Hand-over note after the visit to a small maker of automatically guided vehicles that sells through dealers.

They need a sprung drive wheel: one powered wheel with its suspension, bolted under the chassis as a unit. Each vehicle takes two and steers by their speed difference. They want 300 units a year, with one version for left and right.

- **Supply:** 24 V, 300 W. The driver stays in the vehicle. It feeds three motor phases, 20 A continuous and 40 A briefly, and reads three rotor-position signals on a 5 V supply.
- **Work:** each wheel presses on the floor with 640 N. At least 1.3 m/s. 160 N of pull for up to an hour and 300 N for starting, in both directions.
- **Floor:** indoor, dusty, with joints and dips. The wheel must follow at least 5 mm up and 5 mm down from its loaded height, and still press with 350 N when fully extended.
- **Mounting:** the flat underside of a rail 50 mm wide, with two M10 clearance holes 180 mm apart along the direction of travel. Under load that face stands 160 mm above the floor, within 5 mm.
- **Room:** 220 mm along the travel and 290 mm along the axle. Outboard of the rail a wheel arch is open to 50 mm above the mounting face. Inboard, nothing may rise above that face at any point of the stroke.
- **Ground clearance:** 20 mm at loaded height.
- **Mass:** 10 kg at most, so that one person can fit it.
- **Service:** dealers change a worn tyre with hand tools, without opening the drive.
- **Other:** no grease on the floor. The parking brake is elsewhere on the vehicle, which must still roll when pushed with the power off.

---

**Wheel and drive**

1. **A 190 mm wheel at 20:1.** At full stroke the mounting face is 148 mm above the floor, so the arch allows a wheel of 198 mm. I take 190. A 300 W motor at 3000 rpm gives 0.955 N m. At 90 % efficiency, 160 N of pull needs a ratio of at least 160 × 0.095 / (0.955 × 0.9) = 17.7, and 1.3 m/s allows at most 23. At 20:1 the wheel turns at 150 rpm, which is 1.49 m/s, with 17.2 N m and 181 N of pull.

2. **No motor in the hub.** A direct drive needs 18 times the torque of this motor, whose rotor is 43 mm across in a stack 30 mm long. At the same force per rotor area, a 120 mm rotor would be 18 × 43² × 30 / 120² = 69 mm long. The tyre is only 53 mm wide. The motor and gearhead therefore sit inboard, one behind the other.

3. **Motor axis 18 mm below the wheel axis.** The top of the lead cover then stays 12 mm under the mounting face at full stroke. A coaxial planetary gearhead would lift it 18 mm, which is 6 mm too high. Parallel shafts give the offset and can be driven backwards, so the vehicle can be pushed.

4. **Three gear stages: 12:40, 14:42 and 17:34.** In the 82.6 mm room the output axis is 18 mm off centre, so its wheel can have a radius of 23.3 mm at most. It has 22.5. Two stages of 4.5:1 would need an output wheel of about 95 mm with this pinion. At the 2.1 N m motor peak, the tooth forces are 411, 1000 and 1976 N. With a form factor of 3, no tooth root passes 300 MPa, which suits case-hardened 16MnCr5; the flank pressure is still to be worked out. The first stage is helical because it runs fastest.

5. **Output shaft in two bearings.** The tyre's middle is 44 mm outside the middle of the 6204 in the carrier. The 6002 in the bearing plate is 88.5 mm further in. At 640 N the 6204 carries 640 × 132.5 / 88.5 = 958 N from the wheel. The 42CrMo4 shaft is 18 mm thick in the hub and weakest where the hub's keyway ends, 35.5 mm from the tyre's middle. Counted as a 14.5 mm round, it bends there with 640 × 35.5 × 32 / (π × 14.5³) = 76 MPa, and at full stroke, under 923 + 75 = 998 N, with 118 MPa. Notch, pull and torque come on top, so its fatigue strength has yet to be calculated.

**Following the floor**

6. **Vertical guides, not a swing arm.** With a 100 mm arm pivoted at axle height, 160 N of pull would add or remove 152 N of wheel load, depending on direction. Two 20 mm rods, 140 mm apart, avoid that.

7. **Two ball bushes on each rod.** The tyre's middle is 59 mm from the rods: half the bar's width, a 5.5 mm gap and half the tyre. That puts 640 × 59 / 2 = 19 N m on each guide. Two KH2030 bushes 30 mm apart carry it as 630 N each. Plain bushes at this spacing would rub with about 4 × 630 × 0.15 = 378 N, over half the wheel load, and follow dips poorly. A C45 sleeve holds each pair.

8. **The rods hang from the top bar alone.** At full stroke their ends are 13 mm above the floor, so a lower tie bar has no room. Their flats sit in sockets 1 mm longer than the rod is thick, so the rods find the bushes' pitch before they are tightened. A carrier 40 K warmer than the bar grows by 0.13 mm over 140 mm. Once tightened, the rods must bend by whatever the bushes' play doesn't take up; the load this adds to the bushes must be known before release.

9. **Springs and stops.** Wire of 3.5 mm on a 25.5 mm mean diameter with 6.5 coils gives 14.2 N/mm. Compressed from 71 to 58.5 mm, two springs press with 355 N when extended and 923 N after 20 mm. The moving parts add about 75 N of weight. At 640 N on the floor the unit stands 7.4 mm into its stroke. Two posts under the bar stop the extension and rubber pads cushion both ends.

**Motor, sensing and leads**

10. **A bought frameless motor set in our own housings.** The magnets run 8.5 mm past the stack, so three Hall sensors read their ends directly and need no sensor ring. With eight poles, sensors 30° apart give signals 120 electrical degrees apart. Two pins guide the stator and rear housing over the magnets during assembly.

11. **Plugs fixed on the motor's side.** Three phase and five Hall leads leave a cover through a slit grommet and run down to two keyed plugs. A holder takes the harness pull. The vehicle's harness provides slack for the 20 mm stroke.

**Making 300 a year**

- **Milled 6061-T6:** top bar, carrier, gearhead housing, bearing plate, motor flange and rear housing. No casting tools are needed. In the gearhead housing, motor flange and rear housing, register and bearing seats are cut in one set-up.
- **Gears and gear shafts:** turned, hobbed, case-hardened, then ground on bores and seats. The hob needs free run-out beside each pinion.
- **Output shaft:** turned and ground, with an induction-hardened seal track.
- **Sleeves:** seat, flange face and bore turned in one chucking.
- **Hub, rim and tyre:** turned C45 hub and turned aluminium rim. The rubber is cured on the rim.
- **Lead cover:** moulded in PC-ABS, with 1.5° draft.
- **Plug holder:** printed in PA12.
- **Pads and grommet:** cut from NBR sheet.
- **Bought:** motor set, bearings, ball bushes, seals, rods as chromed shafting, plugs, keys and screws.

**Assembly and service**

1. Build the motor on its flange: pins, seal, shaft, circlip, rotor, rear bearing, stator, rear housing, tie screws, then leads and plugs.
2. Fit sleeves, pads and wheel bearing to the carrier, then the gearhead housing.
3. Lower in the output shaft, second shaft and first shaft. Grease, close with the doweled bearing plate, and fit the first wheel behind it.
4. Turn the motor pinion into mesh. Four M6 × 100 bolts clamp motor and gearhead to the carrier.
5. Fit rods, posts and springs to the bar and slide on the carrier. The stop screws catch with the springs still free and draw it home. Tighten the rod screws last.
6. Fit hub, cap and end screw, then rim and tyre.

For a tyre change, four M6 screws release the rim over the cap.

**Check against the brief**

- **24 V, 300 W, driver:** met; under 18 A rated, 40 A peak, three Hall signals.
- **Speed and pull:** met by calculation, 1.49 m/s and 181 N.
- **An hour at full pull:** to be tested. Up to 24 × 18 − 300 = 132 W of motor heat must leave through the housings; the winding's temperature has to be calculated before release.
- **Starting pull:** 2.1 × 20 × 0.9 / 0.095 = 398 N from the drive. 300 N needs a friction coefficient of 0.47, and 300 / 498 = 0.60 with the wheel 5 mm down, so grip is to be tested on dusty floors. If it slips, the tyre's rubber must change or the buyer be asked for more wheel load.
- **Following the floor:** met, 7.4 mm down and 12.6 mm up.
- **Force when extended:** met, about 430 N.
- **Mounting:** met; two M10 threads 180 mm apart, and the face about 161 mm above the floor.
- **Room:** met, 200 mm along the travel and 260.5 mm along the axle, which leaves 29.5 mm for the harness's plugs and their bend; the mating plugs' length is to be checked against that. The tyre rises 42 mm into the arch.
- **Ground clearance:** met at loaded height, 25.6 mm under the rods with a new tyre and 25.6 − 3 = 22.6 mm once the 3 mm of tread is worn off. Rods 3 mm longer would miss it by 0.4 mm on the worn tyre. The sleeves hold their bushes high enough for the rods to reach through the lower ones when fully extended. Only 13 mm remains at full stroke, and 10 mm on a worn tyre.
- **Mass:** about 9 kg, an estimate to be weighed.
- **Left and right:** met; the unit turns half round on the same two holes.
- **Tyre change:** met; four M6 screws free rim and tyre, and the drive stays closed.
- **Dust:** ball bearings and ball bushes are sealed; the bushes' lips are to be tested on dusty rods.
- **Grease:** two shaft seals and an O-ring; to be tested.
- **Pushing by hand:** the gears allow it; effort to be tested.

**Weak spots**

- **Ball bushes:** 5 mm above loaded height, with 300 N of pull, the worst one carries about 950 N against a static rating of 1010 N. At full stroke the wheel load alone brings about 1000 N, and starting pull on top passes the rating, so a hard hit on the bump pads can dent the ball tracks. This stays open: the guides need bushes with a higher static rating, or set further apart.
- **Damping:** there is no damper. If the wheel bounces at floor joints, one must be added between bar and carrier.
- **Tread:** the ribs between the grooves are only 2.6 mm wide, so wear needs testing.
- **Carrier:** much of its block becomes chips.

design.py (build123d, millimetres) builds the pieces and their assembly, and ends with product, the parts list, where each made piece names the folder of its shop programs. Its other words: bodies: what moves as one, the first standing still; joins: how the copies of a body hold; joints: a tree, each at 0 in the pose drawn; stops: copies that meet at the end of a range; couples: gears, screws, belts and cables; springs: their two ends; cables: drawn only; order: each copy with the way it comes from, and how far; show: about six seconds of the product at work; stands: false if it is held, hung or bolted down; mounted: what a wall, door or bench holds; part_of: the larger machine; in_place: wound, tied or threaded where it sits; carries: the load of its use; yearly: how many are made in a year; spec: the ratings, loads, sizes and flows of such a product; drives: what moves each axis. Part 1 of 2:

FILE: design.py
"""Sprung AGV drive wheel: 24 V 300 W brushless motor, 20:1 gearhead, solid rubber tyre, two guide rods.

X is the direction of travel, Y the axle (wheel toward -Y), Z is up. The rods stand in the plane y = 0.
Pieces on the drive line have their own z along the axle, toward the motor, and their own y upward.
"""

import math

from build123d import *


# ---------------------------------------------------------------- fits and threads
LEAD = 0.5  # lead-in chamfer
EDGE = 0.3  # broken edge of small steel pieces
SLIP = 0.02  # play of a keyed hub on its shaft
PILOT_PLAY = 0.04  # play of a spigot in its bore
J5, K5, H6 = 0.002, 0.007, -0.005  # a journal over its bearing's bore: small ball bearings, the wheel bearing, needle bearings
PRESS = 0.03  # a shaft over the hub that is pressed on it
END_PLAY = 0.2  # of a countershaft between its two seats
FLOAT = 0.4  # behind the output shaft's tail bearing: the wheel bearing alone locates it
PITCH = {2.5: 0.45, 3: 0.5, 4: 0.7, 5: 0.8, 6: 1, 10: 1.5}
TAP_DRILL = {2.5: 2.05, 3: 2.5, 4: 3.3, 5: 4.2, 6: 5, 10: 8.5}
CLEARANCE = {2.5: 2.7, 3: 3.4, 4: 4.5, 5: 5.5, 6: 6.6, 10: 11}
KEY_DEPTH = {4: (2.5, 1.8), 5: (3, 2.3), 6: (3.5, 2.8)}  # DIN 6885: in the shaft, in the hub
CAP_HEAD = {2.5: (4.5, 2), 4: (7, 3), 5: (8.5, 4), 6: (10, 5)}  # ISO 4762: head, key
LOW_HEAD_D, LOW_HEAD_H, LOW_HEAD_KEY = 16, 6, 6  # M10 low-head socket screw
END_SCREW, END_SCREW_L, END_THREAD = 10, 20, 18  # in the tops of the rods and the end of the output shaft

# Ball bearings: bore, outside, width
B6000, B6001, B6002, B6204, B6900 = (10, 26, 8), (12, 28, 8), (15, 32, 9), (20, 47, 14), (10, 22, 6)
BK1210, CUP_WALL, CUP_SUNK, NEEDLES, NEEDLE_D = (12, 16, 10), 0.5, 0.2, 22, 1.5  # closed needle bearing
KH2030, BUSH_PLAY = (20, 28, 30), 0.03  # sealed linear ball bush

# ---------------------------------------------------------------- axes
TYRE_D, TYRE_W, WHEEL_Y = 190, 53, -59
AXLE_Z = TYRE_D / 2
OFFSET = 18  # the output shaft above the motor's axis
MOTOR_Z = AXLE_Z - OFFSET
TRAVEL = 20  # stroke of the suspension
ROD_SPAN, ROD_D = 140, 20

# ---------------------------------------------------------------- top bar
BAR_L, BAR_W, BAR_T, BAR_CORNER, BAR_TOP = 200, 54, 15, 5, 168
BAR_Z = BAR_TOP - BAR_T
CHASSIS_SPAN, CHASSIS_THREAD = 180, 10
HEAD_POCKET_D, HEAD_POCKET = 21, 7.5
# Each rod hangs from the bar alone. Its flats keep it from turning, and its socket lets it find the pitch of the bushes
ROD_FLATS, ROD_FLAT_L, ROD_Z = 17, 5, 33
ROD_SOCKET, SOCKET_L, SOCKET_W, SOCKET_R = 3.5, ROD_D + 1, ROD_FLATS + 0.05, 4
ROD_L = BAR_Z + ROD_SOCKET - ROD_Z

# ---------------------------------------------------------------- carrier
CARRIER_L, CARRIER_W, CARRIER_CORNER, WING_EDGE = 182, 54, 3, 1.5
WING_Z, WING_H = 47, 34
TOWER_W, TOWER_H = 86, 80  # from the underside of the wings
APRON_T, APRON_H = 20, 15  # takes the two lower gearhead bolts
WHEEL_BEARING_Y, CARRIER_MOUTH = -22, 41
PILOT_D, PILOT_DEPTH = 48, 29
WHEEL_CLIP = dict(groove_d=49.5, groove_w=1.85, thick=1.75, lug=6.4, back=4.4, gap=7.3)  # DIN 472 47 x 1.75
BOLT_THREAD = 20
BUMP_D, BUMP_SPAN, BUMP_POCKET = 20, 28, 2
BUMP_T = BAR_Z - TRAVEL - (WING_Z + TOWER_H - BUMP_POCKET)

# Guides. The overhung wheel puts 19 N m on each, which no single ball bush bears. So a sleeve with the LMH20 flange
# holds two, 30 apart: 630 N on each against a static rating of 1010 N
SLEEVE_D, SLEEVE_FLANGE_D, SLEEVE_FLATS, SLEEVE_FLANGE_T, SLEEVE_COLLAR = 32, 54, 38, 8, 7.5
SLEEVE_L, SLEEVE_ROOF, SLEEVE_WAY = 63, 1.5, 21
SLEEVE_HOLES, SLEEVE_HEAD_D, SLEEVE_SINK = (24, 36), 9, 5.1
SLEEVE_SCREW, SLEEVE_SCREW_L, SLEEVE_THREAD = 5, 12, 11  # length
SLEEVE_SEAT = SLEEVE_L - SLEEVE_COLLAR - SLEEVE_FLANGE_T
SLEEVE_Z = WING_Z + WING_H - SLEEVE_SEAT

# ---------------------------------------------------------------- springs and rebound stop
SPRING_D, SPRING_WIRE, SPRING_COILS, SPRING_FREE = 29, 3.5, 6.5, 71  # 14 N/mm
RECESS_D, RECESS = SPRING_D + 0.4, 1  # in sleeve and bar: holds the spring clear of its rod
SPRING_Z = SLEEVE_Z + SLEEVE_L - RECESS
SPRING_L = BAR_Z + RECESS - SPRING_Z
BUSH_Z = SPRING_Z - SLEEVE_ROOF  # the top of the upper bush
# Two posts hang from the bar through the tower. The screws in their ends draw the springs down, and their washers end the stroke
POST_SPAN, POST_Y, POST_FLATS, POST_WAY = 67, -6, 10, 13
POST_SCREW, POST_SCREW_L, POST_THREAD, POST_WASHER = 6, 20, 20, (6.4, 20, 1.5)
STUD_L, STUD_THREAD, STUD_NECK_D, STUD_NECK = 8, 9.5, 4.4, 2
PAD_D, PAD_T, PAD_POCKET = 20, 4, 1
POST_Z = WING_Z + PAD_POCKET - PAD_T
POST_L = BAR_Z - POST_Z

# ---------------------------------------------------------------- gearhead, 90 mm frame
FRAME, FRAME_R, CASE_L = 90, 4, 70
CASE_Y = CARRIER_W / 2
BOLT_CIRCLE, BOLT, BOLT_L, LOCK_WASHER = 104, 6, 100, (6.1, 11.8, 1.6)
LABEL = (53, 33, 0.2)
LABEL_R, LABEL_Y = 2, 60.5
SPIGOT_D, SPIGOT_L, SPIGOT_SEAT = 83, 3, 5
O_RING, GLAND_D, GLAND_DEPTH = 1.5, 87, 1.2
ROOM_D, FLOOR, PLATE_SEAT = 82.6, 12, 42
LAND_ANGLES, LAND_R, LAND_BLEND = (20, 160, 288), 12.5, 7.5  # carry the bearing plate
LAND_CIRCLE, LAND_SPREAD = 71, 7  # screws and dowels to either side of a land's middle
BOSS_L, SEAL_DEPTH, SHAFT_WAY, RELIEF_D, RELIEF = 7, 7.5, 33, 18, 1
OUTPUT_SEAL, MOTOR_SEAL = (28, 40, 7), (15, 24, 5)  # DIN 3760
PLATE_D, PLATE_T, PLATE_HEAD_D, PLATE_HEAD = 82.2, 11, 8, 4.4
FIRST_WAY, SECOND_WAY, TAIL_WAY = 24, 13, 26  # behind the plate's seats
PLATE_SCREW, PLATE_SCREW_L, PLATE_THREAD = 4, 16, 11
DOWEL_D, DOWEL_L, DOWEL_DEPTH = 5, 20, 8  # they enter the plate before the bearings do
DOWEL_DRILL, DOWEL_TIGHT, DOWEL_FREE, DOWEL_SLOT = 4.8, 4.97, 5.03, 6  # the plate has one round hole and one slot
FLOOR_Y, PLATE_Y, FLANGE_Y = CASE_Y + FLOOR, CASE_Y + PLATE_SEAT, CASE_Y + CASE_L

# Three stages, 40/12 x 42/14 x 34/17 = 20. Module, teeth, profile shift, helix, where the teeth start, face width
PRESSURE_ANGLE, BACKLASH = 20, 0.05
MOTOR_PINION = dict(module=0.8, teeth=12, shift=0.3, helix=20, y=80.5, width=8.5)
FIRST_WHEEL = dict(module=0.8, teeth=40, shift=-0.3, helix=-20, y=81, width=8)
FIRST_PINION = dict(module=1, teeth=14, shift=0.3, helix=0, y=56.5, width=12.5)
SECOND_WHEEL = dict(module=1, teeth=42, shift=-0.3, helix=0, y=57, width=11)
SECOND_PINION = dict(module=1.25, teeth=17, shift=0, helix=0, y=39.5, width=17.5)
OUTPUT_WHEEL = dict(module=1.25, teeth=34, shift=0, helix=0, y=40, width=16)
SECOND_SWING = 250  # where the second shaft stands round the output shaft
FIRST_BORE, SECOND_BORE, OUTPUT_BORE, ROTOR_BORE, HUB_BORE = 12, 14, 20, 16, 18
FIRST_KEY, SECOND_KEY, OUTPUT_KEY, ROTOR_KEY, HUB_KEY = (4, 12), (5, 10), (6, 14), (5, 20), (6, 25)  # width, length
HUB_KEY_Y = -36
CLIP_GROOVE_D, CLIP_GROOVE_W, CLIP_T, CLIP_Y, CLIP_END = 11.5, 1.1, 1, 90.5, 1.4  # DIN 471 12 x 1
FIRST_HUB_D, FIRST_HUB_L = 20, 13.4  # 0.1 short, so that the circlip always finds its groove
FIRST_NOSE = (17, 1.5)  # the hub's cone, so that it bears on the inner ring only
THRUST_WASHER = (12.05, 18, 0.5)  # DIN 988: needles take no end load
WHEEL_SHOULDER = (25.6, 3.5)  # the face that the 6204 asks for, and the length of the seal's lead-in behind it

# ---------------------------------------------------------------- motor, 86 mm frame
MOTOR_W, FLUTE, FLUTE_R, FLUTE_EDGE = 86, 15.5, 8, 1.5
FLANGE_T, FRONT_L, STACK_L, REAR_L = 11, 20, 30, 28
REGISTER_D, LUG = 97, 2  # the housings' lugs centre the stack by its turned corners
STACK_Y = FLANGE_Y + FRONT_L
REAR_Y = STACK_Y + STACK_L
COIL_ROOM_D, FRONT_FLOOR, REAR_FLOOR = 72, 9, 24
FRONT_BOSS_D, FRONT_BOSS_Z, FRONT_BEARING_Z, MOTOR_SEAL_Z, PINION_WAY = 40, 20, 8, 2.5, 20
MOTOR_CLIP = dict(groove_d=33.7, groove_w=1.3, thick=1.2, lug=5.4, back=3.2, gap=6.6)  # DIN 472 32 x 1.2, takes the pinion's thrust in reverse
NECK_D, NECK_L, NECK_CONE = 8.5, 4, 7  # a 32 mm hob runs out over neck and cone, which also leads the seal on
MOTOR_TRACK = MOTOR_SEAL[0] - 0.2  # the front bearing passes over it without touching
PIN_SPAN, PIN_DROP, PIN_L, PIN_DEPTH, PIN_WAY = 40, 36, 50, 9, 5.2  # two pins guide stator and rear housing over the magnets
PIN_REAR = PIN_L - PIN_DEPTH - STACK_L + 1
REAR_BOSS_D, REAR_BOSS_Z, REAR_BEARING_Z = 42, 13.6, 15
WAVE_WASHER = (21.4, 25.6, 0.3, 1.4)  # bore, outside, sheet, working height
WAVE_PRESS = 0.4  # what it is pressed flatter than drawn
TIE_HOLES, TIE_SCREW, TIE_SCREW_L, TIE_THREAD, TIE_HEAD_D, TIE_HEAD = (72, 40), 4, 60, 8.5, 8, 4.5
SLOTS, STATOR_BORE, SHOE, TOOTH_W, SLOT_MOUTH, SLOT_D = 12, 44, 1.5, 6, 2, 68
COIL_FROM, COIL_TO, COIL_T, COIL_END, LEAD_RING = 24.5, 32.5, 3.4, 7, (58, 67, 4)
POLES, AIR_GAP, MAGNET_T, MAGNET_ARC, MAGNET_CAN, GLUE = 8, 0.5, 3, 40, 0.3, 0.05
ROTOR_Y, ROTOR_L = STACK_Y + 0.5, 38  # the magnets run on past the stack and the Hall sensors read their ends, so the timing needs no setting
MAGNET_D = STATOR_BORE - 2 * AIR_GAP
CORE_D = MAGNET_D - 2 * MAGNET_T
BOARD_D, BOARD_BORE, BOARD_T = 60, 27, 1.6
BOARD_CIRCLE, BOARD_SCREW, BOARD_SCREW_L, BOARD_THREAD, BOARD_SCREW_AT = 34, 2.5, 6, 5.5, 90
HALL_R, HALL_ANGLES = MAGNET_D / 2, (240, 270, 300)  # over three slots, 120 electrical degrees apart
PH_SOCKET, PH_PLUG, PH_NOSE = (11.9, 7.6, 4.8), (11.8, 6.85, 4.5), (10.8, 4.85, 3.6)  # JST PH, 5 poles, side entry: wide, long, high
PH_ROW, PH_PITCH, PH_BACK = 23.5, 2, 1.35  # where its pins stand on the board, and how far its body reaches behind them
BOARD_Y = REAR_Y + REAR_BOSS_Z
LEAD_SLOT_W, LEAD_SLOT_L, LEAD_SLOT_DEPTH, LEAD_SLOT_R = 22, 22, 10, 3.5  # open toward the stator, so that it slides over the phase leads

# Lead cover
COVER_W, COVER_L, COVER_H, COVER_WALL, COVER_DRAFT = 42, 35.5, 16, 2, 1.5
COVER_KNEE, COVER_TOP_W, COVER_TOP_L, COVER_EDGE = 8.5, 31, 27, 0.8
COVER_Y = REAR_Y + REAR_L - COVER_L
COVER_SPAN, COVER_SCREW_Y, SCALLOP_D, SCALLOP_FLOOR = 32, 16, 6.4, 3
COVER_BOSS_D = SCALLOP_D + 1.2 * COVER_WALL
COVER_SCREW, COVER_SCREW_L, COVER_THREAD = 3, 8, 6.5
COVER_LEAN = math.tan(math.radians(COVER_DRAFT))
WINDOW_W, WINDOW_H, WINDOW_R, COVER_RIB = 18, 12.3, 2, 1.4
GROMMET_W, GROMMET_H, GROMMET_T, GROMMET_PLAY = 22, COVER_H - COVER_WALL, 2, 0.2
GROMMET_SILL, GROMMET_SLIT, PHASE_SLOT_X, HALL_SLOT_X = 2.2, 0.3, -5, 3.5
GROMMET_Y = COVER_Y + COVER_WALL + COVER_LEAN * GROMMET_H
MOTOR_TOP = MOTOR_Z + MOTOR_W / 2

# Leads, from the lowest in the grommet up: what each carries, its colour, the y at which it crosses the motor's edge
PHASE_D, HALL_D = 3.2, 1.5
BLACK, RED, BLUE, YELLOW, GREEN = "#1a1a1a", "#b3261e", "#27509b", "#e3d95c", "#1f9e70"
PHASES = [("V", GREEN, 118), ("U", YELLOW, 121.3), ("W", BLUE, 124.6)]
HALL_LEADS = [("GND", BLACK, 127.2), ("+5V", RED, 128.8), ("HALL_W", BLUE, 130.4), ("HALL_U", YELLOW, 132), ("HALL_V", GREEN, 133.6)]
LEAD_RISE = 4  # of the widest arc over the motor
PHASE_ROOTS, FIRST_BEND, LEAD_BEND = (-8.5, -1.5, -5), 11, 20

# Both plugs are fixed on the motor's side and open toward its end, so that no pull of the harness reaches a lead
PHASE_PLUG, HALL_PLUG, PLUG_WALL = (21, 9, 18), (14.5, 6, 15), 1
WAIST_AT, WAIST_W, WAIST_DEPTH = 4.5, 3, 1  # a plug's grip groove, which takes a rib of the holder
HOLDER_Y, HOLDER_Z, HOLDER_L, HOLDER_WALL, HOLDER_WEB, HOLDER_PLAY, HOLDER_CORNER = 157, 70, 14, 2, 7, 0.2, 3
HOLDER_PITCH, HOLDER_SCREW_L, HOLDER_THREAD = 7, 16, 9
HOLDER_T = PHASE_PLUG[1] + HOLDER_WALL
PHASE_PLUG_AT, HALL_PLUG_AT = (HOLDER_WEB + PHASE_PLUG[0]) / 2, -(HOLDER_WEB + HALL_PLUG[0]) / 2  # below the holder's screws

# ---------------------------------------------------------------- wheel
RIM_D, RIM_LAND_D, RIM_FLOOR_D, DISH, DISH_R = 155, 142, 131, 18, 4
RIM_WEB, RIM_LIP, RIM_BED_D = 9, 4, 151
HUB_PILOT_D, HUB_PROUD = 70, 1.5
HUB_FLANGE_D, HUB_FLANGE_T, HUB_BOSS_D, HUB_NOSE_D, HUB_NOSE_L = 102, 7, 34, 28, 8
WHEEL_CIRCLE, WHEEL_SCREW, WHEEL_SCREW_L, WHEEL_HEAD_D, WHEEL_HEAD = 88, 6, 12, 12.5, 5
WHEEL_WASHER = (6.4, 12, 1.6)
CAP_D, CAP_T, CAP_EDGE = 42, 4, 1
SHOULDER_R, TREAD_PAIRS, GROOVE_W, GROOVE_DEPTH = 12.5, 31, 7, 3
LONG_GROOVE, SHORT_GROOVE, GROOVE_CORNER = 2.5, 6.5, 1  # where they end, from the middle of the tread
MID_GROOVE_W, MID_GROOVE_DEPTH = 2, 0.4
WHEEL_TURN, TREAD_TURN = 65, 84.5
DISH_Y = WHEEL_Y - TYRE_W / 2 + DISH
HUB_Y = DISH_Y - HUB_PROUD
HUB_L = WHEEL_BEARING_Y - HUB_Y
SHAFT_SHORT = 1.5  # the shaft ends inside the hub, so that the cap draws the hub tight

UP = (Align.CENTER, Align.CENTER, Align.MIN)
DOWN = (Align.CENTER, Align.CENTER, Align.MAX)


# ================================================================ geometry of the gear train
def polar(radius, angle, about=(0, 0)):
    return (about[0] + radius * math.cos(math.radians(angle)), about[1] + radius * math.sin(math.radians(angle)))


def direction(a, b):
    return math.degrees(math.atan2(b[1] - a[1], b[0] - a[0]))


def pitch_d(gear):
    return gear["module"] * gear["teeth"] / math.cos(math.radians(gear["helix"]))


def tip_d(gear):
    return pitch_d(gear) + 2 * gear["module"] * (1 + gear["shift"])


def end_y(gear):
    return gear["y"] + gear["width"]


def twist(gear, length):
    """Degrees that a helical tooth winds on over a length."""
    return math.degrees(2 * length * math.tan(math.radians(gear["helix"])) / pitch_d(gear))


def centres(pinion, wheel):
    return (pitch_d(pinion) + pitch_d(wheel)) / 2


def meshed(wheel, wheel_at, wheel_turn, pinion, pinion_at):
    """The angle at which a pinion stands in mesh with a wheel."""
    line = direction(wheel_at, pinion_at)
    turn = line + 180 + 180 / pinion["teeth"] - (wheel_turn - line) * wheel["teeth"] / pinion["teeth"]
    return turn - twist(pinion, wheel["y"] - pinion["y"])


MOTOR_AT, OUTPUT_AT = (0, 0), (0, OFFSET)
SECOND_AT = polar(centres(SECOND_PINION, OUTPUT_WHEEL), SECOND_SWING, OUTPUT_AT)
FIRST_CENTRES, SECOND_CENTRES, SECOND_R = centres(MOTOR_PINION, FIRST_WHEEL), centres(FIRST_PINION, SECOND_WHEEL), math.hypot(*SECOND_AT)
FIRST_SWING = math.degrees(math.acos((FIRST_CENTRES**2 + SECOND_R**2 - SECOND_CENTRES**2) / (2 * FIRST_CENTRES * SECOND_R)))
FIRST_AT = polar(FIRST_CENTRES, direction(MOTOR_AT, SECOND_AT) + FIRST_SWING)
SECOND_TURN = meshed(OUTPUT_WHEEL, OUTPUT_AT, WHEEL_TURN, SECOND_PINION, SECOND_AT)
FIRST_TURN = meshed(SECOND_WHEEL, SECOND_AT, SECOND_TURN, FIRST_PINION, FIRST_AT)
MOTOR_TURN = meshed(FIRST_WHEEL, FIRST_AT, FIRST_TURN, MOTOR_PINION, MOTOR_AT)

# ================================================================ hole patterns
RODS = [(side * ROD_SPAN / 2, 0) for side in (-1, 1)]
CHASSIS_HOLES = [(side * CHASSIS_SPAN / 2, 0) for side in (-1, 1)]
BUMPS = [(side * BUMP_SPAN / 2, 0) for side in (-1, 1)]
POSTS = [(side * POST_SPAN / 2, POST_Y) for side in (-1, 1)]
FLANGE_HOLES = [(i * SLEEVE_HOLES[0] / 2, j * SLEEVE_HOLES[1] / 2) for i in (-1, 1) for j in (-1, 1)]
SLEEVE_SCREWS = [(rod_x + x, y) for rod_x, _ in RODS for x, y in FLANGE_HOLES]
BOLTS = [polar(BOLT_CIRCLE / 2, 45 + 90 * k) for k in range(4)]
PLATE_SCREWS = [polar(LAND_CIRCLE / 2, a - LAND_SPREAD) for a in LAND_ANGLES]
DOWELS = [polar(LAND_CIRCLE / 2, a + LAND_SPREAD) for a in LAND_ANGLES[:2]]
TIE_SCREWS = [(i * TIE_HOLES[0] / 2, j * TIE_HOLES[1] / 2) for i in (-1, 1) for j in (-1, 1)]
PINS = [(side * PIN_SPAN / 2, -PIN_DROP) for side in (-1, 1)]
BOARD_SCREWS = [polar(BOARD_CIRCLE / 2, BOARD_SCREW_AT + 120 * k) for k in range(3)]
HALL_PINS = {lead[0]: ((2 - k) * PH_PITCH, PH_ROW) for k, lead in enumerate(HALL_LEADS)}  # on the board; its copper and the leads both follow this
COVER_SCREWS = [(side * COVER_SPAN / 2, COVER_SCREW_Y) for side in (-1, 1)]
HOLDER_SCREWS = [(HOLDER_L + side * HOLDER_PITCH) / 2 for side in (-1, 1)]  # from the holder's front
HOLDER_IN_REAR = [(-MOTOR_W / 2, HOLDER_Z - MOTOR_Z, HOLDER_Y + along - REAR_Y) for along in HOLDER_SCREWS]
WHEEL_SCREWS = [polar(WHEEL_CIRCLE / 2, 90 * k) for k in range(4)]

# ================================================================ shafts: the y of the front end, then (diameter, y where it ends)
# A step that begins with a cone also has the cone's small diameter and its length.
FIRST_HUB_Y = PLATE_Y + B6001[2]
REAR_WASHER_Y = PLATE_Y - END_PLAY - THRUST_WASHER[2]
NEEDLE_JOURNAL = BK1210[2] - 1  # ends short of the cup's bottom
FRONT_BEARING_Y, REAR_BEARING_Y = FLANGE_Y + FRONT_BEARING_Z, REAR_Y + REAR_BEARING_Z
FIRST_SHAFT = (FLOOR_Y - B6900[2], [
    (B6900[0] + J5, FLOOR_Y), (12, FIRST_PINION["y"]), (tip_d(FIRST_PINION), end_y(FIRST_PINION)), (B6001[0] + J5, FIRST_HUB_Y),
    (FIRST_BORE - SLIP, CLIP_Y + CLIP_GROOVE_W + CLIP_END)])
SECOND_SHAFT = (FLOOR_Y - NEEDLE_JOURNAL, [
    (BK1210[0] + H6, SECOND_PINION["y"]), (tip_d(SECOND_PINION), end_y(SECOND_PINION)), (SECOND_BORE + PRESS, REAR_WASHER_Y),
    (BK1210[0] + H6, PLATE_Y + NEEDLE_JOURNAL)])
# It runs in two bearings only, the carrier's and the plate's, and no bearing passes over the seal's track.
OUTPUT_SHAFT = (HUB_Y + SHAFT_SHORT, [
    (HUB_BORE - SLIP, WHEEL_BEARING_Y + LEAD), (B6204[0] + K5, WHEEL_BEARING_Y + B6204[2]), (OUTPUT_SEAL[0], OUTPUT_WHEEL["y"], *WHEEL_SHOULDER),
    (OUTPUT_BORE + PRESS, end_y(OUTPUT_WHEEL) + LEAD), (18, PLATE_Y), (B6002[0] + J5, PLATE_Y + B6002[2])])
MOTOR_SHAFT = (MOTOR_PINION["y"], [
    (tip_d(MOTOR_PINION), end_y(MOTOR_PINION)), (NECK_D, end_y(MOTOR_PINION) + NECK_L), (MOTOR_TRACK, FRONT_BEARING_Y - EDGE, NECK_D, NECK_CONE),
    (B6002[0] + J5, FRONT_BEARING_Y + B6002[2], MOTOR_TRACK, EDGE), (19, ROTOR_Y), (ROTOR_BORE - PILOT_PLAY, ROTOR_Y + ROTOR_L), (14, REAR_BEARING_Y),
    (B6000[0] + J5, REAR_BEARING_Y + B6000[2])])
SECOND_KEY_Y, OUTPUT_KEY_Y = (gear["y"] + gear["width"] / 2 for gear in (SECOND_WHEEL, OUTPUT_WHEEL))
FIRST_KEY_Y, ROTOR_KEY_Y = FIRST_HUB_Y + FIRST_HUB_L / 2, ROTOR_Y + ROTOR_L / 2

# Turned pieces with a bore: (diameter, z where it ends)
HUB_SEAT = HUB_PROUD + RIM_WEB
HUB_STEPS = [(HUB_PILOT_D - PILOT_PLAY, HUB_SEAT), (HUB_FLANGE_D, HUB_SEAT + HUB_FLANGE_T), (HUB_BOSS_D, HUB_L - HUB_NOSE_L), (HUB_NOSE_D, HUB_L)]
CORE_STEPS = [(CORE_D - 2 * GLUE, ROTOR_L)]
FIRST_TEETH_Z = FIRST_WHEEL["y"] - FIRST_HUB_Y
FIRST_WHEEL_STEPS = [(FIRST_HUB_D, FIRST_TEETH_Z, *FIRST_NOSE), (tip_d(FIRST_WHEEL), FIRST_TEETH_Z + FIRST_WHEEL["width"]), (FIRST_HUB_D, FIRST_HUB_L)]
SLEEVE_STEPS = [(SLEEVE_D - PILOT_PLAY, SLEEVE_SEAT), (SLEEVE_FLANGE_D, SLEEVE_L - SLEEVE_COLLAR), (SLEEVE_D, SLEEVE_L)]
SLEEVE_BORE_L = BUSH_Z - SLEEVE_Z


# ================================================================ outlines and features that several pieces share
def shaft_steps(shaft):
    """A shaft's steps, measured from its own front end."""
    return [(d, y - shaft[0], *cone) for d, y, *cone in shaft[1]]


def stepped(steps, edge=EDGE):
    """The (r, z) outline of a row of diameters from z = 0 on, with each outside corner chamfered."""
    points, start = [], 0
    sizes = [0, *(step[0] for step in steps), 0]
    for (d, end, *cone), before, after in zip(steps, sizes, sizes[2:]):
        r = d / 2
        if cone:
            points += [(cone[0] / 2, start)] * (cone[0] > before) + [(r, start + cone[1])]
        else:
            points += [(r - edge, start), (r, start + edge)] if d - before > 2 * edge else [(r, start)]
        points += [(r, end - edge), (r - edge, end)] if d - after > 2 * edge else [(r, end)]
        start = end
    return points


def half_section(steps, bore=0, edge=EDGE):
    """The sketch from which a stepped piece is revolved; a bore has a lead-in at each end."""
    length, r = steps[-1][1], bore / 2
    inside = [(r + edge, length), (r, length - edge), (r, edge), (r + edge, 0)] if bore else [(0, length), (0, 0)]
    with BuildSketch(Plane.XZ) as section:
        Polygon(*stepped(steps, edge), *inside, align=None)
    return section.sketch


def drill_depth(thread, depth):
    return depth + 3 * PITCH[thread]


def tapped_hole(thread, depth):
    """A blind thread with its core hole, down from the current locations."""
    Cylinder(thread / 2, depth, align=DOWN, mode=Mode.SUBTRACT)
    Cylinder(TAP_DRILL[thread] / 2, drill_depth(thread, depth), align=DOWN, mode=Mode.SUBTRACT)


def bore(d, depth, lead=LEAD):
    """A flat-bottomed bore, down from the current locations, with its lead-in."""
    Cylinder(d / 2, depth, align=DOWN, mode=Mode.SUBTRACT)
    if lead:
        Cone(d / 2, d / 2 + lead, lead, align=DOWN, mode=Mode.SUBTRACT)


def dowel_hole(depth):
    """Reamed for a pressed dowel, down from the current locations."""
    bore(DOWEL_TIGHT, depth, EDGE)
    bore(DOWEL_DRILL, depth + 1, 0)


def on_top(z, places=((0, 0),)):
    return Locations(*[(x, y, z) for x, y in places])


def from_below(z, places=((0, 0),)):
    return Locations(*[Location((x, y, z), (180, 0, 0)) for x, y in places])


def key_floor(key, d):
    return d / 2 - KEY_DEPTH[key[0]][0]


def key_roof(key, d):
    return d / 2 + KEY_DEPTH[key[0]][1]


def key_seat(key, d, z):
    """The sketch of a closed keyway on a shaft's +X side."""
    with BuildSketch(Plane.YZ.offset(key_floor(key, d))) as seat:
        with Locations((0, z)):
            SlotOverall(key[1], key[0], rotation=90)
    return seat.sketch


def hub_keyway(key, d, length):
    Box(key_roof(key, d), key[0], length, align=(Align.MIN, Align.CENTER, Align.MIN), mode=Mode.SUBTRACT)


def tooth_gaps(gear, z=0):
    """The gaps between a gear's involute teeth, as solids from z over its face width; a tooth stands on +X."""
    module, count = gear["module"], gear["teeth"]
    pitch, normal = pitch_d(gear) / 2, math.radians(PRESSURE_ANGLE)
    across = math.atan(math.tan(normal) / math.cos(math.radians(gear["helix"])))
    base, root, over = pitch * math.cos(across), pitch - module * (1.25 - gear["shift"]), tip_d(gear) / 2 + 0.1

    def half_gap(r):
        angle = math.acos(min(base / r, 1))
        tooth = (math.pi / 2 + 2 * gear["shift"] * math.tan(normal)) / count - BACKLASH / (2 * pitch)
        return math.degrees(math.pi / count - tooth - (math.tan(across) - across) + (math.tan(angle) - angle))

    start = max(base, root + 0.3 * module)
    flank = [polar(r, half_gap(r)) for r in (start + (over - start) * (k / 4) ** 1.5 for k in range(5))]
    other = [(x, -y) for x, y in flank]
    foot = polar(root, 0.6 * half_gap(start))
    with BuildSketch(Plane.XY.offset(z)) as gap:
        with BuildLine():
            Spline(*flank)
            Spline(*other)
            Polyline(flank[0], foot, (foot[0], -foot[1]), other[0])
            Polyline(flank[-1], (over + 1, 0), other[-1])
        make_face()
    face, along = gap.sketch.face(), (0, 0, gear["width"])
    if gear["helix"]:
        cut = Solid.extrude_linear_with_rotation(face, (0, 0, z), along, twist(gear, gear["width"]))
    else:
        cut = Solid.extrude(face, along)
    return [cut.rotate(Axis.Z, (k + 0.5) * 360 / count) for k in range(count)]


def wheel_steps(gear):
    return [(tip_d(gear), gear["width"])]


def gear_wheel(gear, steps, hole, key, teeth_z=0):
    section, gaps = half_section(steps, hole), tooth_gaps(gear, teeth_z)
    with BuildPart() as wheel:
        revolve(section, Axis.Z)
        hub_keyway(key, hole, steps[-1][1])
        add(gaps, mode=Mode.SUBTRACT)
    return wheel.part


def frame_outline():
    with BuildSketch() as outline:
        RectangleRounded(FRAME, FRAME, FRAME_R)
    return outline.sketch


def motor_outline():
    """The square motor frame, fluted at its corners for the gearhead bolts."""
    with BuildSketch() as outline:
        Rectangle(MOTOR_W, MOTOR_W - 2 * FLUTE)
        Rectangle(MOTOR_W - 2 * FLUTE, MOTOR_W)
        corners = outline.vertices().sort_by_distance((0, 0, 0))
        fillet(corners[:4], FLUTE_R)
        fillet(outline.vertices().sort_by_distance((0, 0, 0))[-8:], FLUTE_EDGE)
    return outline.sketch


def gear_room():
    """The gearhead's room below the bearing plate, between the three lands."""
    with BuildSketch() as room:
        Circle(ROOM_D / 2)
        with Locations(*[polar(ROOM_D / 2, a) for a in LAND_ANGLES]):
            Circle(LAND_R, mode=Mode.SUBTRACT)
        lands = [Vector(*polar(ROOM_D / 2, a)) for a in LAND_ANGLES]
        fillet([v for v in room.vertices() if abs(Vector(v).length - ROOM_D / 2) < 0.01 and min((Vector(v) - c).length for c in lands) < LAND_R + 0.01], LAND_BLEND)
    return room.sketch


def chamfered_plan(length, width, corner):
    with BuildSketch() as plan:
        Rectangle(length, width)
        chamfer(plan.vertices(), corner)
    return plan.sketch


def rod_socket(at):
    with BuildSketch() as socket:
        with Locations(at):
            RectangleRounded(SOCKET_L, SOCKET_W, SOCKET_R)
    return socket.sketch


def dowel_slot():
    """The bearing plate's second dowel hole, drawn out along the line between the two."""
    with BuildSketch() as slot:
        with Locations(DOWELS[1]):
            SlotOverall(DOWEL_SLOT, DOWEL_FREE, rotation=direction(*DOWELS))
    return slot.sketch


# ================================================================ suspension
def make_top_bar():
    plan, sockets = chamfered_plan(BAR_L, BAR_W, BAR_CORNER), [rod_socket(at) for at in RODS]
    with BuildPart() as bar:
        extrude(plan, amount=BAR_T)
        chamfer(bar.edges().filter_by(Plane.XY), LEAD)
        with from_below(0, RODS):
            bore(RECESS_D, RECESS, 0)
        for socket in sockets:
            extrude(socket, amount=ROD_SOCKET, mode=Mode.SUBTRACT)
            chamfer(bar.edges(Select.LAST).group_by(Axis.Z)[0], EDGE)
        with on_top(BAR_T, CHASSIS_HOLES):
            bore(CHASSIS_THREAD, BAR_T)
        with on_top(BAR_T, RODS):
            bore(HEAD_POCKET_D, HEAD_POCKET)
            bore(CLEARANCE[END_SCREW], BAR_T, 0)
        with from_below(0, POSTS):
            tapped_hole(POST_SCREW, STUD_THREAD)
    return bar.part


def make_guide_rod():
    """Shafting 20 h6, sold hardened, ground and hard-chromed."""
    section = half_section([(ROD_D, ROD_L)], edge=LEAD)
    with BuildPart() as rod:
        revolve(section, Axis.Z)
        with on_top(ROD_L):
            tapped_hole(END_SCREW, END_THREAD)
        with on_top(ROD_L, [(0, side * (ROD_FLATS + ROD_D) / 2) for side in (-1, 1)]):
            Box(ROD_D, ROD_D, ROD_FLAT_L, align=DOWN, mode=Mode.SUBTRACT)
    return rod.part


def make_stop_post():
    """z = 0 is its lower end; the stud goes into the top bar."""
    stud = half_section([(STUD_NECK_D, POST_L + STUD_NECK), (POST_SCREW, POST_L + STUD_L)], edge=POST_SCREW / 8)
    with BuildPart() as post:
        with BuildSketch():
            RegularPolygon(POST_FLATS / 2, 6, major_radius=False)
        extrude(amount=POST_L)
        revolve(stud, Axis.Z)
        with from_below(0):
            tapped_hole(POST_SCREW, POST_THREAD)
    return post.part


def make_carrier():
    """z = 0 is the underside of the wings; the gearhead lies against +Y."""
    plan = chamfered_plan(CARRIER_L, CARRIER_W, CARRIER_CORNER)
    back = Plane((0, CASE_Y, MOTOR_Z - WING_Z), x_dir=(-1, 0, 0), z_dir=(0, 1, 0))
    ring_z = WHEEL_BEARING_Y + B6204[2] - CASE_Y
    with BuildPart() as carrier:
        extrude(plan, amount=WING_H)
        chamfer([e for e in carrier.edges().group_by(Axis.Z)[-1] if abs(e.center().X) > ROD_SPAN / 2], WING_EDGE)
        Box(TOWER_W, CARRIER_W, TOWER_H, align=UP)
        with Locations((0, CASE_Y - APRON_T / 2, 0)):
            Box(TOWER_W, APRON_T, APRON_H, align=DOWN)
        with on_top(WING_H, RODS):
            bore(SLEEVE_D, WING_H)  # H7, as for an LMH20
        with on_top(WING_H, SLEEVE_SCREWS):
            tapped_hole(SLEEVE_SCREW, SLEEVE_THREAD)
        with on_top(TOWER_H, BUMPS):
            bore(BUMP_D + 2 * GLUE, BUMP_POCKET, EDGE)
        with on_top(TOWER_H, POSTS):
            bore(POST_WAY, TOWER_H)
        with from_below(0, POSTS):
            bore(PAD_D + 2 * GLUE, PAD_POCKET, 0)
        with Locations(back):
            with on_top(0, [OUTPUT_AT]):
                bore(PILOT_D, PILOT_DEPTH)
                bore(CARRIER_MOUTH, CARRIER_W, 0)
            with on_top(-PILOT_DEPTH, [OUTPUT_AT]):
                bore(B6204[1], CASE_Y - WHEEL_BEARING_Y - PILOT_DEPTH, 0)
            with on_top(ring_z + WHEEL_CLIP["groove_w"], [OUTPUT_AT]):
                bore(WHEEL_CLIP["groove_d"], WHEEL_CLIP["groove_w"], 0)
            with on_top(0, BOLTS):
                tapped_hole(BOLT, BOLT_THREAD)
    return carrier.part


def make_bearing_sleeve():
    """z = 0 is its lower end, from which the two ball bushes are pressed in."""
    section = half_section(SLEEVE_STEPS, edge=LEAD)
    with BuildPart() as sleeve:
        revolve(section, Axis.Z)
        Box(SLEEVE_FLATS, SLEEVE_FLANGE_D + 2, SLEEVE_L, align=UP, mode=Mode.INTERSECT)
        with from_below(0):
            bore(KH2030[1], SLEEVE_BORE_L)  # H7 for the KH2030
        with on_top(SLEEVE_L):
            bore(RECESS_D, RECESS, 0)
            bore(SLEEVE_WAY, SLEEVE_L, 0)
        with on_top(SLEEVE_SEAT + SLEEVE_FLANGE_T, FLANGE_HOLES):
            bore(SLEEVE_HEAD_D, SLEEVE_SINK, 0)
            bore(CLEARANCE[SLEEVE_SCREW], SLEEVE_FLANGE_T, 0)
    return sleeve.part


def ring(hole, outside, height):
    with BuildPart() as piece:
        with BuildSketch():
            Circle(outside / 2)
            Circle(hole / 2, mode=Mode.SUBTRACT)
        extrude(amount=height)
    return piece.part


def make_spring():
    """Six and a half working coils and closed, ground ends; drawn as their envelope"""
    return ring(SPRING_D - 2 * SPRING_WIRE, SPRING_D, SPRING_L)


def make_rebound_pad():
    return ring(POST_WAY, PAD_D, PAD_T)


def make_bump_pad():
    with BuildPart() as pad:
        Cylinder(BUMP_D / 2, BUMP_T, align=UP)
    return pad.part


# ================================================================ gearhead
def make_gearhead_housing():
    """z = 0 is the face that lies on the carrier."""
    outline, room = frame_outline(), gear_room()
    with BuildPart() as case:
        extrude(outline, amount=CASE_L)
        with on_top(0, [OUTPUT_AT]):
            Cylinder((PILOT_D - PILOT_PLAY) / 2, BOSS_L, align=DOWN)
        chamfer(case.edges().group_by(Axis.Z)[0], LEAD)
        with on_top(CASE_L):
            bore(GLAND_D, GLAND_DEPTH, 0)
            bore(ROOM_D, CASE_L - PLATE_SEAT, 0)
        with on_top(CASE_L - GLAND_DEPTH):
            bore(SPIGOT_D, SPIGOT_SEAT - GLAND_DEPTH, 0)
        extrude(room.moved(Pos(0, 0, FLOOR)), amount=PLATE_SEAT - FLOOR, dir=(0, 0, 1), mode=Mode.SUBTRACT)
        with on_top(FLOOR, [FIRST_AT]):
            bore(B6900[1], B6900[2], EDGE)
            bore(RELIEF_D, B6900[2] + RELIEF, 0)
        with on_top(FLOOR, [SECOND_AT]):
            bore(BK1210[1], BK1210[2] + CUP_SUNK, EDGE)  # R6 for the drawn cup
        with on_top(FLOOR, [OUTPUT_AT]):
            bore(SHAFT_WAY, FLOOR, 0)
        with from_below(-BOSS_L, [OUTPUT_AT]):
            bore(OUTPUT_SEAL[1], SEAL_DEPTH)
        with on_top(PLATE_SEAT, PLATE_SCREWS):
            tapped_hole(PLATE_SCREW, PLATE_THREAD)
        with on_top(PLATE_SEAT, DOWELS):
            dowel_hole(DOWEL_DEPTH)
        with on_top(CASE_L, BOLTS):
            bore(CLEARANCE[BOLT], CASE_L, 0)
    return case.part


def make_bearing_plate():
    slot = dowel_slot()
    with BuildPart() as plate:
        Cylinder(PLATE_D / 2, PLATE_T, align=UP)
        chamfer(plate.edges().filter_by(GeomType.CIRCLE), LEAD)
        extrude(slot, amount=PLATE_T, mode=Mode.SUBTRACT)
        chamfer(plate.edges(Select.LAST).group_by(Axis.Z)[0], EDGE)
        with from_below(0, DOWELS[:1]):
            bore(DOWEL_FREE, PLATE_T, EDGE)
        with from_below(0, [FIRST_AT]):
            bore(B6001[1], B6001[2] + END_PLAY, EDGE)
            bore(FIRST_WAY, PLATE_T, 0)
        with from_below(0, [SECOND_AT]):
            bore(BK1210[1], BK1210[2] + CUP_SUNK, EDGE)  # R6 for the drawn cup
            bore(SECOND_WAY, PLATE_T, 0)
        with from_below(0, [OUTPUT_AT]):
            bore(B6002[1], B6002[2] + FLOAT, EDGE)
            bore(TAIL_WAY, PLATE_T, 0)
        with on_top(PLATE_T, PLATE_SCREWS):
            bore(PLATE_HEAD_D, PLATE_HEAD, 0)
            bore(CLEARANCE[PLATE_SCREW], PLATE_T, 0)
    return plate.part


def make_first_shaft():
    front = FIRST_SHAFT[0]
    section, gaps = half_section(shaft_steps(FIRST_SHAFT)), tooth_gaps(FIRST_PINION, FIRST_PINION["y"] - front)
    seat = key_seat(FIRST_KEY, FIRST_BORE, FIRST_KEY_Y - front)
    with BuildPart() as shaft:
        revolve(section, Axis.Z)
        with BuildSketch(Plane.XY.offset(CLIP_Y - front)):
            Circle(FIRST_BORE)
            Circle(CLIP_GROOVE_D / 2, mode=Mode.SUBTRACT)
        extrude(amount=CLIP_GROOVE_W, mode=Mode.SUBTRACT)
        extrude(seat, amount=FIRST_KEY[0], mode=Mode.SUBTRACT)
        add(gaps, mode=Mode.SUBTRACT)
    return shaft.part


def make_second_shaft():
    front = SECOND_SHAFT[0]
    section, gaps = half_section(shaft_steps(SECOND_SHAFT)), tooth_gaps(SECOND_PINION, SECOND_PINION["y"] - front)
    seat = key_seat(SECOND_KEY, SECOND_BORE, SECOND_KEY_Y - front)
    with BuildPart() as shaft:
        revolve(section, Axis.Z)
        extrude(seat, amount=SECOND_KEY[0], mode=Mode.SUBTRACT)
        add(gaps, mode=Mode.SUBTRACT)
    return shaft.part


def make_output_shaft():
    front = OUTPUT_SHAFT[0]
    section = half_section(shaft_steps(OUTPUT_SHAFT), edge=LEAD)
    hub_seat, gear_seat = key_seat(HUB_KEY, HUB_BORE, HUB_KEY_Y - front), key_seat(OUTPUT_KEY, OUTPUT_BORE, OUTPUT_KEY_Y - front)
    with BuildPart() as shaft:
        revolve(section, Axis.Z)
        extrude(hub_seat, amount=HUB_KEY[0], mode=Mode.SUBTRACT)
        extrude(gear_seat, amount=OUTPUT_KEY[0], mode=Mode.SUBTRACT)
        with from_below(0):
            tapped_hole(END_SCREW, END_THREAD)
    return shaft.part


def make_first_wheel():
    return gear_wheel(FIRST_WHEEL, FIRST_WHEEL_STEPS, FIRST_BORE, FIRST_KEY, FIRST_TEETH_Z)


def make_second_wheel():
    return gear_wheel(SECOND_WHEEL, wheel_steps(SECOND_WHEEL), SECOND_BORE, SECOND_KEY)


def make_output_wheel():
    return gear_wheel(OUTPUT_WHEEL, wheel_steps(OUTPUT_WHEEL), OUTPUT_BORE, OUTPUT_KEY)


def make_rating_plate():
    with BuildPart() as plate:
        with BuildSketch():
            RectangleRounded(LABEL[0], LABEL[1], LABEL_R)
        extrude(amount=LABEL[2])
    return plate.part


# ================================================================ motor
def make_motor_flange():
    """z = 0 is the face that lies on the gearhead."""
    square, fluted = frame_outline(), motor_outline()
    with BuildPart() as flange:
        extrude(square, amount=FLANGE_T)
        extrude(fluted, amount=FRONT_L + LUG)
        Cylinder((SPIGOT_D - PILOT_PLAY) / 2, SPIGOT_L, align=DOWN)
        chamfer(flange.edges().group_by(Axis.Z)[0], LEAD)
        with on_top(FRONT_L + LUG):
            bore(REGISTER_D, LUG)
            bore(COIL_ROOM_D, FRONT_L + LUG - FRONT_FLOOR, 0)
        Cylinder(FRONT_BOSS_D / 2, FRONT_BOSS_Z, align=UP)
        with on_top(FRONT_BOSS_Z):
            bore(B6002[1], FRONT_BOSS_Z - FRONT_BEARING_Z)
            bore(PINION_WAY, FRONT_BOSS_Z + SPIGOT_L, 0)
        with from_below(FRONT_BEARING_Z + B6002[2]):
            bore(MOTOR_CLIP["groove_d"], MOTOR_CLIP["groove_w"], 0)
        with on_top(FRONT_BEARING_Z):
            bore(MOTOR_SEAL[1], FRONT_BEARING_Z - MOTOR_SEAL_Z)
        with on_top(FRONT_L, TIE_SCREWS):
            tapped_hole(TIE_SCREW, TIE_THREAD)
        with on_top(FLANGE_T, BOLTS):
            bore(CLEARANCE[BOLT], FLANGE_T, 0)
        with on_top(FRONT_L, PINS):
            dowel_hole(PIN_DEPTH)
    return flange.part


def make_rear_housing():
    """z = 0 is the face that lies on the stator."""
    fluted = motor_outline()
    top = Plane((0, MOTOR_W / 2, 0), x_dir=(1, 0, 0), z_dir=(0, 1, 0))
    with BuildPart() as housing:
        extrude(fluted.moved(Pos(0, 0, -LUG)), amount=REAR_L + LUG)
        chamfer(housing.edges().group_by(Axis.Z)[-1], LEAD)
        with from_below(-LUG):
            bore(REGISTER_D, LUG)
            bore(COIL_ROOM_D, LUG + REAR_FLOOR, 0)
        with on_top(REAR_L):
            Cylinder(REAR_BOSS_D / 2, REAR_L - REAR_BOSS_Z, align=DOWN)
        with from_below(REAR_BOSS_Z):
            bore(B6000[1], REAR_BEARING_Z + B6000[2] + WAVE_WASHER[3] - REAR_BOSS_Z)
        with from_below(REAR_BOSS_Z, BOARD_SCREWS):
            tapped_hole(BOARD_SCREW, BOARD_THREAD)
        with on_top(REAR_L, TIE_SCREWS):
            bore(TIE_HEAD_D, TIE_HEAD, 0)
            bore(CLEARANCE[TIE_SCREW], REAR_L, 0)
        with from_below(0, PINS):
            bore(PIN_WAY, PIN_REAR)
        with BuildSketch(top):
            RectangleRounded(LEAD_SLOT_W, 2 * LEAD_SLOT_L, LEAD_SLOT_R)
        extrude(amount=-LEAD_SLOT_DEPTH, mode=Mode.SUBTRACT)
        with Locations(top):
            with on_top(0, [(x, REAR_Y - COVER_Y - y) for x, y in COVER_SCREWS]):
                tapped_hole(COVER_SCREW, COVER_THREAD)
        with Locations(*[Location(at, (0, -90, 0)) for at in HOLDER_IN_REAR]):
            bore(COVER_SCREW, HOLDER_THREAD, 0)
    return housing.part


def make_stator_stack():
    fluted = motor_outline()
    with BuildSketch() as slots:
        Circle(SLOT_D / 2)
        Circle(STATOR_BORE / 2 + SHOE, mode=Mode.SUBTRACT)
        with PolarLocations(SLOT_D / 2, SLOTS, 180 / SLOTS):
            Rectangle(SLOT_D - STATOR_BORE, TOOTH_W, mode=Mode.SUBTRACT)
        with PolarLocations(STATOR_BORE / 2, SLOTS):
            Rectangle(4 * SHOE, SLOT_MOUTH)
        Circle(STATOR_BORE / 2)
    with BuildPart() as stack:
        extrude(fluted, amount=STACK_L)
        with BuildSketch(Plane.XY, Plane.XY.offset(STACK_L - LUG)):
            Circle(MOTOR_W)
            Circle((REGISTER_D - PILOT_PLAY) / 2, mode=Mode.SUBTRACT)
        extrude(amount=LUG, mode=Mode.SUBTRACT)
        extrude(slots.sketch, amount=STACK_L, dir=(0, 0, 1), mode=Mode.SUBTRACT)
        with on_top(STACK_L, TIE_SCREWS):
            bore(CLEARANCE[TIE_SCREW], STACK_L, 0)
        with from_below(0, PINS):
            bore(PIN_WAY, STACK_L)
    return stack.part


def make_stator_winding():
    """Twelve tooth coils, and the laced ring of their connections at the rear; wire and slot liners are drawn as solid blocks"""
    with BuildPart() as coil:
        with BuildSketch(Plane.YZ.offset(COIL_FROM)):
            with Locations((0, STACK_L / 2)):
                RectangleRounded(TOOTH_W + 2 * COIL_T, STACK_L + 2 * COIL_END, TOOTH_W)
                Rectangle(TOOTH_W, STACK_L, mode=Mode.SUBTRACT)
        extrude(amount=COIL_TO - COIL_FROM)
    with BuildPart() as winding:
        with PolarLocations(0, SLOTS, 180 / SLOTS):
            add(coil.part)
        with BuildSketch(Plane.XY.offset(STACK_L + COIL_END - LEAD_RING[2] / 2)):
            Circle(LEAD_RING[1] / 2)
            Circle(LEAD_RING[0] / 2, mode=Mode.SUBTRACT)
        extrude(amount=LEAD_RING[2])
    return winding.part


def make_motor_shaft():
    section, gaps = half_section(shaft_steps(MOTOR_SHAFT), edge=LEAD), tooth_gaps(MOTOR_PINION)
    seat = key_seat(ROTOR_KEY, ROTOR_BORE, ROTOR_KEY_Y - MOTOR_SHAFT[0])
    with BuildPart() as shaft:
        revolve(section, Axis.Z)
        extrude(seat, amount=ROTOR_KEY[0], mode=Mode.SUBTRACT)
        add(gaps, mode=Mode.SUBTRACT)
    return shaft.part


def make_rotor_core():
    section = half_section(CORE_STEPS, ROTOR_BORE, LEAD)
    with BuildPart() as core:
        revolve(section, Axis.Z)
        hub_keyway(ROTOR_KEY, ROTOR_BORE, ROTOR_L)
    return core.part


def make_rotor_magnets():
    """Eight arc magnets in their retaining sleeve."""
    with BuildSketch() as gaps:
        with PolarLocations(0, POLES):
            Polygon((0, 0), polar(MAGNET_D, MAGNET_ARC), polar(MAGNET_D, 360 / POLES), align=None)
        Circle(MAGNET_D / 2 - MAGNET_CAN, mode=Mode.INTERSECT)
    with BuildPart() as magnets:
        with BuildSketch():
            Circle(MAGNET_D / 2)
            Circle(CORE_D / 2, mode=Mode.SUBTRACT)
            add(gaps.sketch, mode=Mode.SUBTRACT)
        extrude(amount=ROTOR_L)
    return magnets.part

def make_hall_board():
    """Its underside lies on the rear housing's boss and carries the socket; its sensors face the ends of the rotor's magnets."""
    with BuildPart() as board:
        with BuildSketch():
            Circle(BOARD_D / 2)
            Circle(BOARD_BORE / 2, mode=Mode.SUBTRACT)
            with Locations(*BOARD_SCREWS):
                Circle(CLEARANCE[BOARD_SCREW] / 2, mode=Mode.SUBTRACT)
        extrude(amount=BOARD_T)
    return board.part


def cover_hull(wall=0):
    """The lead cover's outside, or with a wall its inside: upright to the knee, then hipped at the sides and the rear."""
    mitre = wall * math.tan(math.radians(22.5))
    levels = [(0, COVER_W, COVER_L, wall), (COVER_KNEE - mitre, COVER_W - 2 * COVER_LEAN * COVER_KNEE, COVER_L - COVER_LEAN * COVER_KNEE, wall), (COVER_H - wall, COVER_TOP_W, COVER_TOP_L, mitre)]
    with BuildPart() as hull:
        for z, width, rear, inset in levels:
            front = wall + COVER_LEAN * z
            with BuildSketch(Plane.XY.offset(z)):
                with Locations((0, front)):
                    Rectangle(width - 2 * inset, rear - inset - front, align=(Align.CENTER, Align.MIN))
        loft(ruled=True)
    return hull.part


def cover_outside():
    hull = cover_hull()
    with BuildPart() as outside:
        add(hull)
        fillet([e for e in outside.edges() if e.center().Z > 0], COVER_EDGE)
        with on_top(SCALLOP_FLOOR, COVER_SCREWS):
            Cone(SCALLOP_D / 2, SCALLOP_D / 2 + COVER_H * COVER_LEAN, COVER_H, align=UP, mode=Mode.SUBTRACT)
    return outside.part


def drafted_outline(width, height, corner):
    with BuildSketch() as outline:
        Trapezoid(width, height, 90 - 2 * COVER_DRAFT, align=(Align.CENTER, Align.MIN))
        fillet(outline.vertices().group_by(Axis.Y)[-1], corner)
    return outline.sketch


def make_lead_cover():
    """z = 0 lies on the motor, y = 0 is the front face, where the leads come out. Ribs behind the window hold the grommet."""
    outside, hollow, window = cover_outside(), cover_hull(COVER_WALL), drafted_outline(WINDOW_W, WINDOW_H, WINDOW_R)
    pocket_w, pocket_l = GROMMET_W + 2 * GROMMET_PLAY, GROMMET_T + 2 * COVER_LEAN * GROMMET_H
    ribs_end = COVER_WALL + pocket_l + COVER_RIB
    with BuildPart() as room:
        add(hollow)
        fillet([e for e in room.edges() if e.center().Z > 0], COVER_EDGE)
        with on_top(0, COVER_SCREWS):
            Cone(COVER_BOSS_D / 2, COVER_BOSS_D / 2 + COVER_LEAN * COVER_H, COVER_H, align=UP, mode=Mode.SUBTRACT)
        with BuildSketch():
            Rectangle(pocket_w + 2 * COVER_RIB, 2 * ribs_end)
        extrude(amount=COVER_H, mode=Mode.SUBTRACT, taper=-COVER_DRAFT / 3)
    with BuildPart() as cover:
        add(outside)
        add(room.part, mode=Mode.SUBTRACT)
        with BuildSketch():
            with Locations((0, COVER_WALL + pocket_l / 2)):
                Rectangle(pocket_w, pocket_l)
        extrude(amount=GROMMET_H, taper=COVER_DRAFT, mode=Mode.SUBTRACT)
        extrude(Plane.XZ * window, amount=-ribs_end - 1, mode=Mode.SUBTRACT)
        with on_top(SCALLOP_FLOOR, COVER_SCREWS):
            bore(CLEARANCE[COVER_SCREW], SCALLOP_FLOOR, 0)
    return cover.part


def grommet_outline():
    blank = drafted_outline(GROMMET_W, GROMMET_H, WINDOW_R / 2)
    with BuildSketch() as outline:
        add(blank)
        for leads, d, x in ((PHASES, PHASE_D, PHASE_SLOT_X), (HALL_LEADS, HALL_D, HALL_SLOT_X)):
            with Locations((x, GROMMET_SILL + len(leads) * d / 2)):
                SlotOverall(len(leads) * d, d, rotation=90, mode=Mode.SUBTRACT)
            with Locations((x, 0)):
                Rectangle(GROMMET_SLIT, 2 * GROMMET_SILL + d, mode=Mode.SUBTRACT)
    return outline.sketch


def make_lead_grommet():
    """Closes the cover's window. Its two slots are slit to the edge, so it is pushed on over leads that already have their plugs."""
    outline = grommet_outline()
    with BuildPart() as grommet:
        extrude(outline, amount=GROMMET_T)
    return grommet.part


def make_plug_holder():
    """y = 0 lies on the motor's side, x runs down it, and the plugs open toward -z."""
    plugs = ((PHASE_PLUG, PHASE_PLUG_AT), (HALL_PLUG, HALL_PLUG_AT))
    low, high = (HOLDER_WEB / 2 + size[0] + HOLDER_PLAY + HOLDER_WALL for size, _ in plugs)
    rib = WAIST_DEPTH - HOLDER_PLAY
    with BuildPart() as holder:
        with BuildSketch() as section:
            Polygon((-high, 0), (low, 0), (low, HOLDER_T), (-high, HOLDER_T), align=None)
            for corner, size in zip(section.vertices().group_by(Axis.Y)[-1].sort_by(Axis.X), (HOLDER_CORNER, HOLDER_WALL / 2)):
                chamfer(corner, size)
        extrude(amount=-HOLDER_L)
        for (length, width, _), at in plugs:
            with Locations((at, 0)):
                Box(length + 2 * HOLDER_PLAY, 2 * width, HOLDER_L, align=DOWN, mode=Mode.SUBTRACT)
            with BuildSketch(Plane.XY.offset(-WAIST_AT)):
                with Locations((at, 0)):
                    Rectangle(length + 2 * HOLDER_PLAY, width, align=(Align.CENTER, Align.MIN))
                    Rectangle(length - 2 * rib, width - rib, align=(Align.CENTER, Align.MIN), mode=Mode.SUBTRACT)
            extrude(amount=WAIST_W / 2 - HOLDER_PLAY, both=True)
        with Locations(*[Location((0, HOLDER_T, -along), (-90, 0, 0)) for along in HOLDER_SCREWS]):
            bore(CLEARANCE[COVER_SCREW], HOLDER_T, 0)
    return holder.part


def plug(size, poles, pin_d):
    """A cable plug with its pins in a keyed shroud; the leads enter at z = 0."""
    length, width, height = size
    with BuildPart() as body:
        with BuildSketch() as outline:
            Rectangle(length, width)
            chamfer(outline.vertices().group_by(Axis.Y)[-1], width / 4)
        extrude(amount=-height)
        with BuildSketch(Plane.XY.offset(-height)):
            offset(outline.sketch, -PLUG_WALL, kind=Kind.INTERSECTION)
            with GridLocations((length - 2 * PLUG_WALL) / poles, 0, poles, 1):
                Circle(pin_d / 2, mode=Mode.SUBTRACT)
        extrude(amount=height / 2, mode=Mode.SUBTRACT)
        with BuildSketch(Plane.XY.offset(-WAIST_AT)):
            Rectangle(length, width)
            Rectangle(length - 2 * WAIST_DEPTH, width - 2 * WAIST_DEPTH, mode=Mode.SUBTRACT)
        extrude(amount=WAIST_W / 2, both=True, mode=Mode.SUBTRACT)
    return body.part


def make_phase_plug():
    return plug(PHASE_PLUG, len(PHASES), 3.5)


def make_hall_plug():
    return plug(HALL_PLUG, len(HALL_LEADS), 0.8)


def ph_nose(grip=0):
    """What the board's plug puts into its socket, from the mouth at y = 0; a rib keys it, and its width is its friction lock."""
    with BuildPart() as nose:
        Box(PH_NOSE[0] + grip, *PH_NOSE[1:], align=(Align.CENTER, Align.MAX, Align.CENTER))
        Box(2 * PH_PITCH, PH_NOSE[1], PH_SOCKET[2] / 2, align=(Align.CENTER, Align.MAX, Align.MIN))
    return nose.part


def make_board_socket():
    """The origin is the middle of its mouth, which opens toward +Y; its pins are left out"""
    nose = ph_nose()
    with BuildPart() as socket:
        Box(*PH_SOCKET, align=(Align.CENTER, Align.MAX, Align.CENTER))
        add(nose, mode=Mode.SUBTRACT)
    return socket.part


def make_board_plug():
    nose = ph_nose(PRESS)
    with BuildPart() as body:
        Box(PH_PLUG[0], PH_PLUG[1] - PH_NOSE[1], PH_PLUG[2], align=(Align.CENTER, Align.MIN, Align.CENTER))
        add(nose)
    return body.part


# ================================================================ wheel
def rim_dish(depth):
    """(r, depth) down one side of the rim: over the land, down the cone and across the floor to the bore."""
    return [(RIM_LAND_D / 2, 0), (RIM_FLOOR_D / 2, depth), (HUB_PILOT_D / 2, depth)]
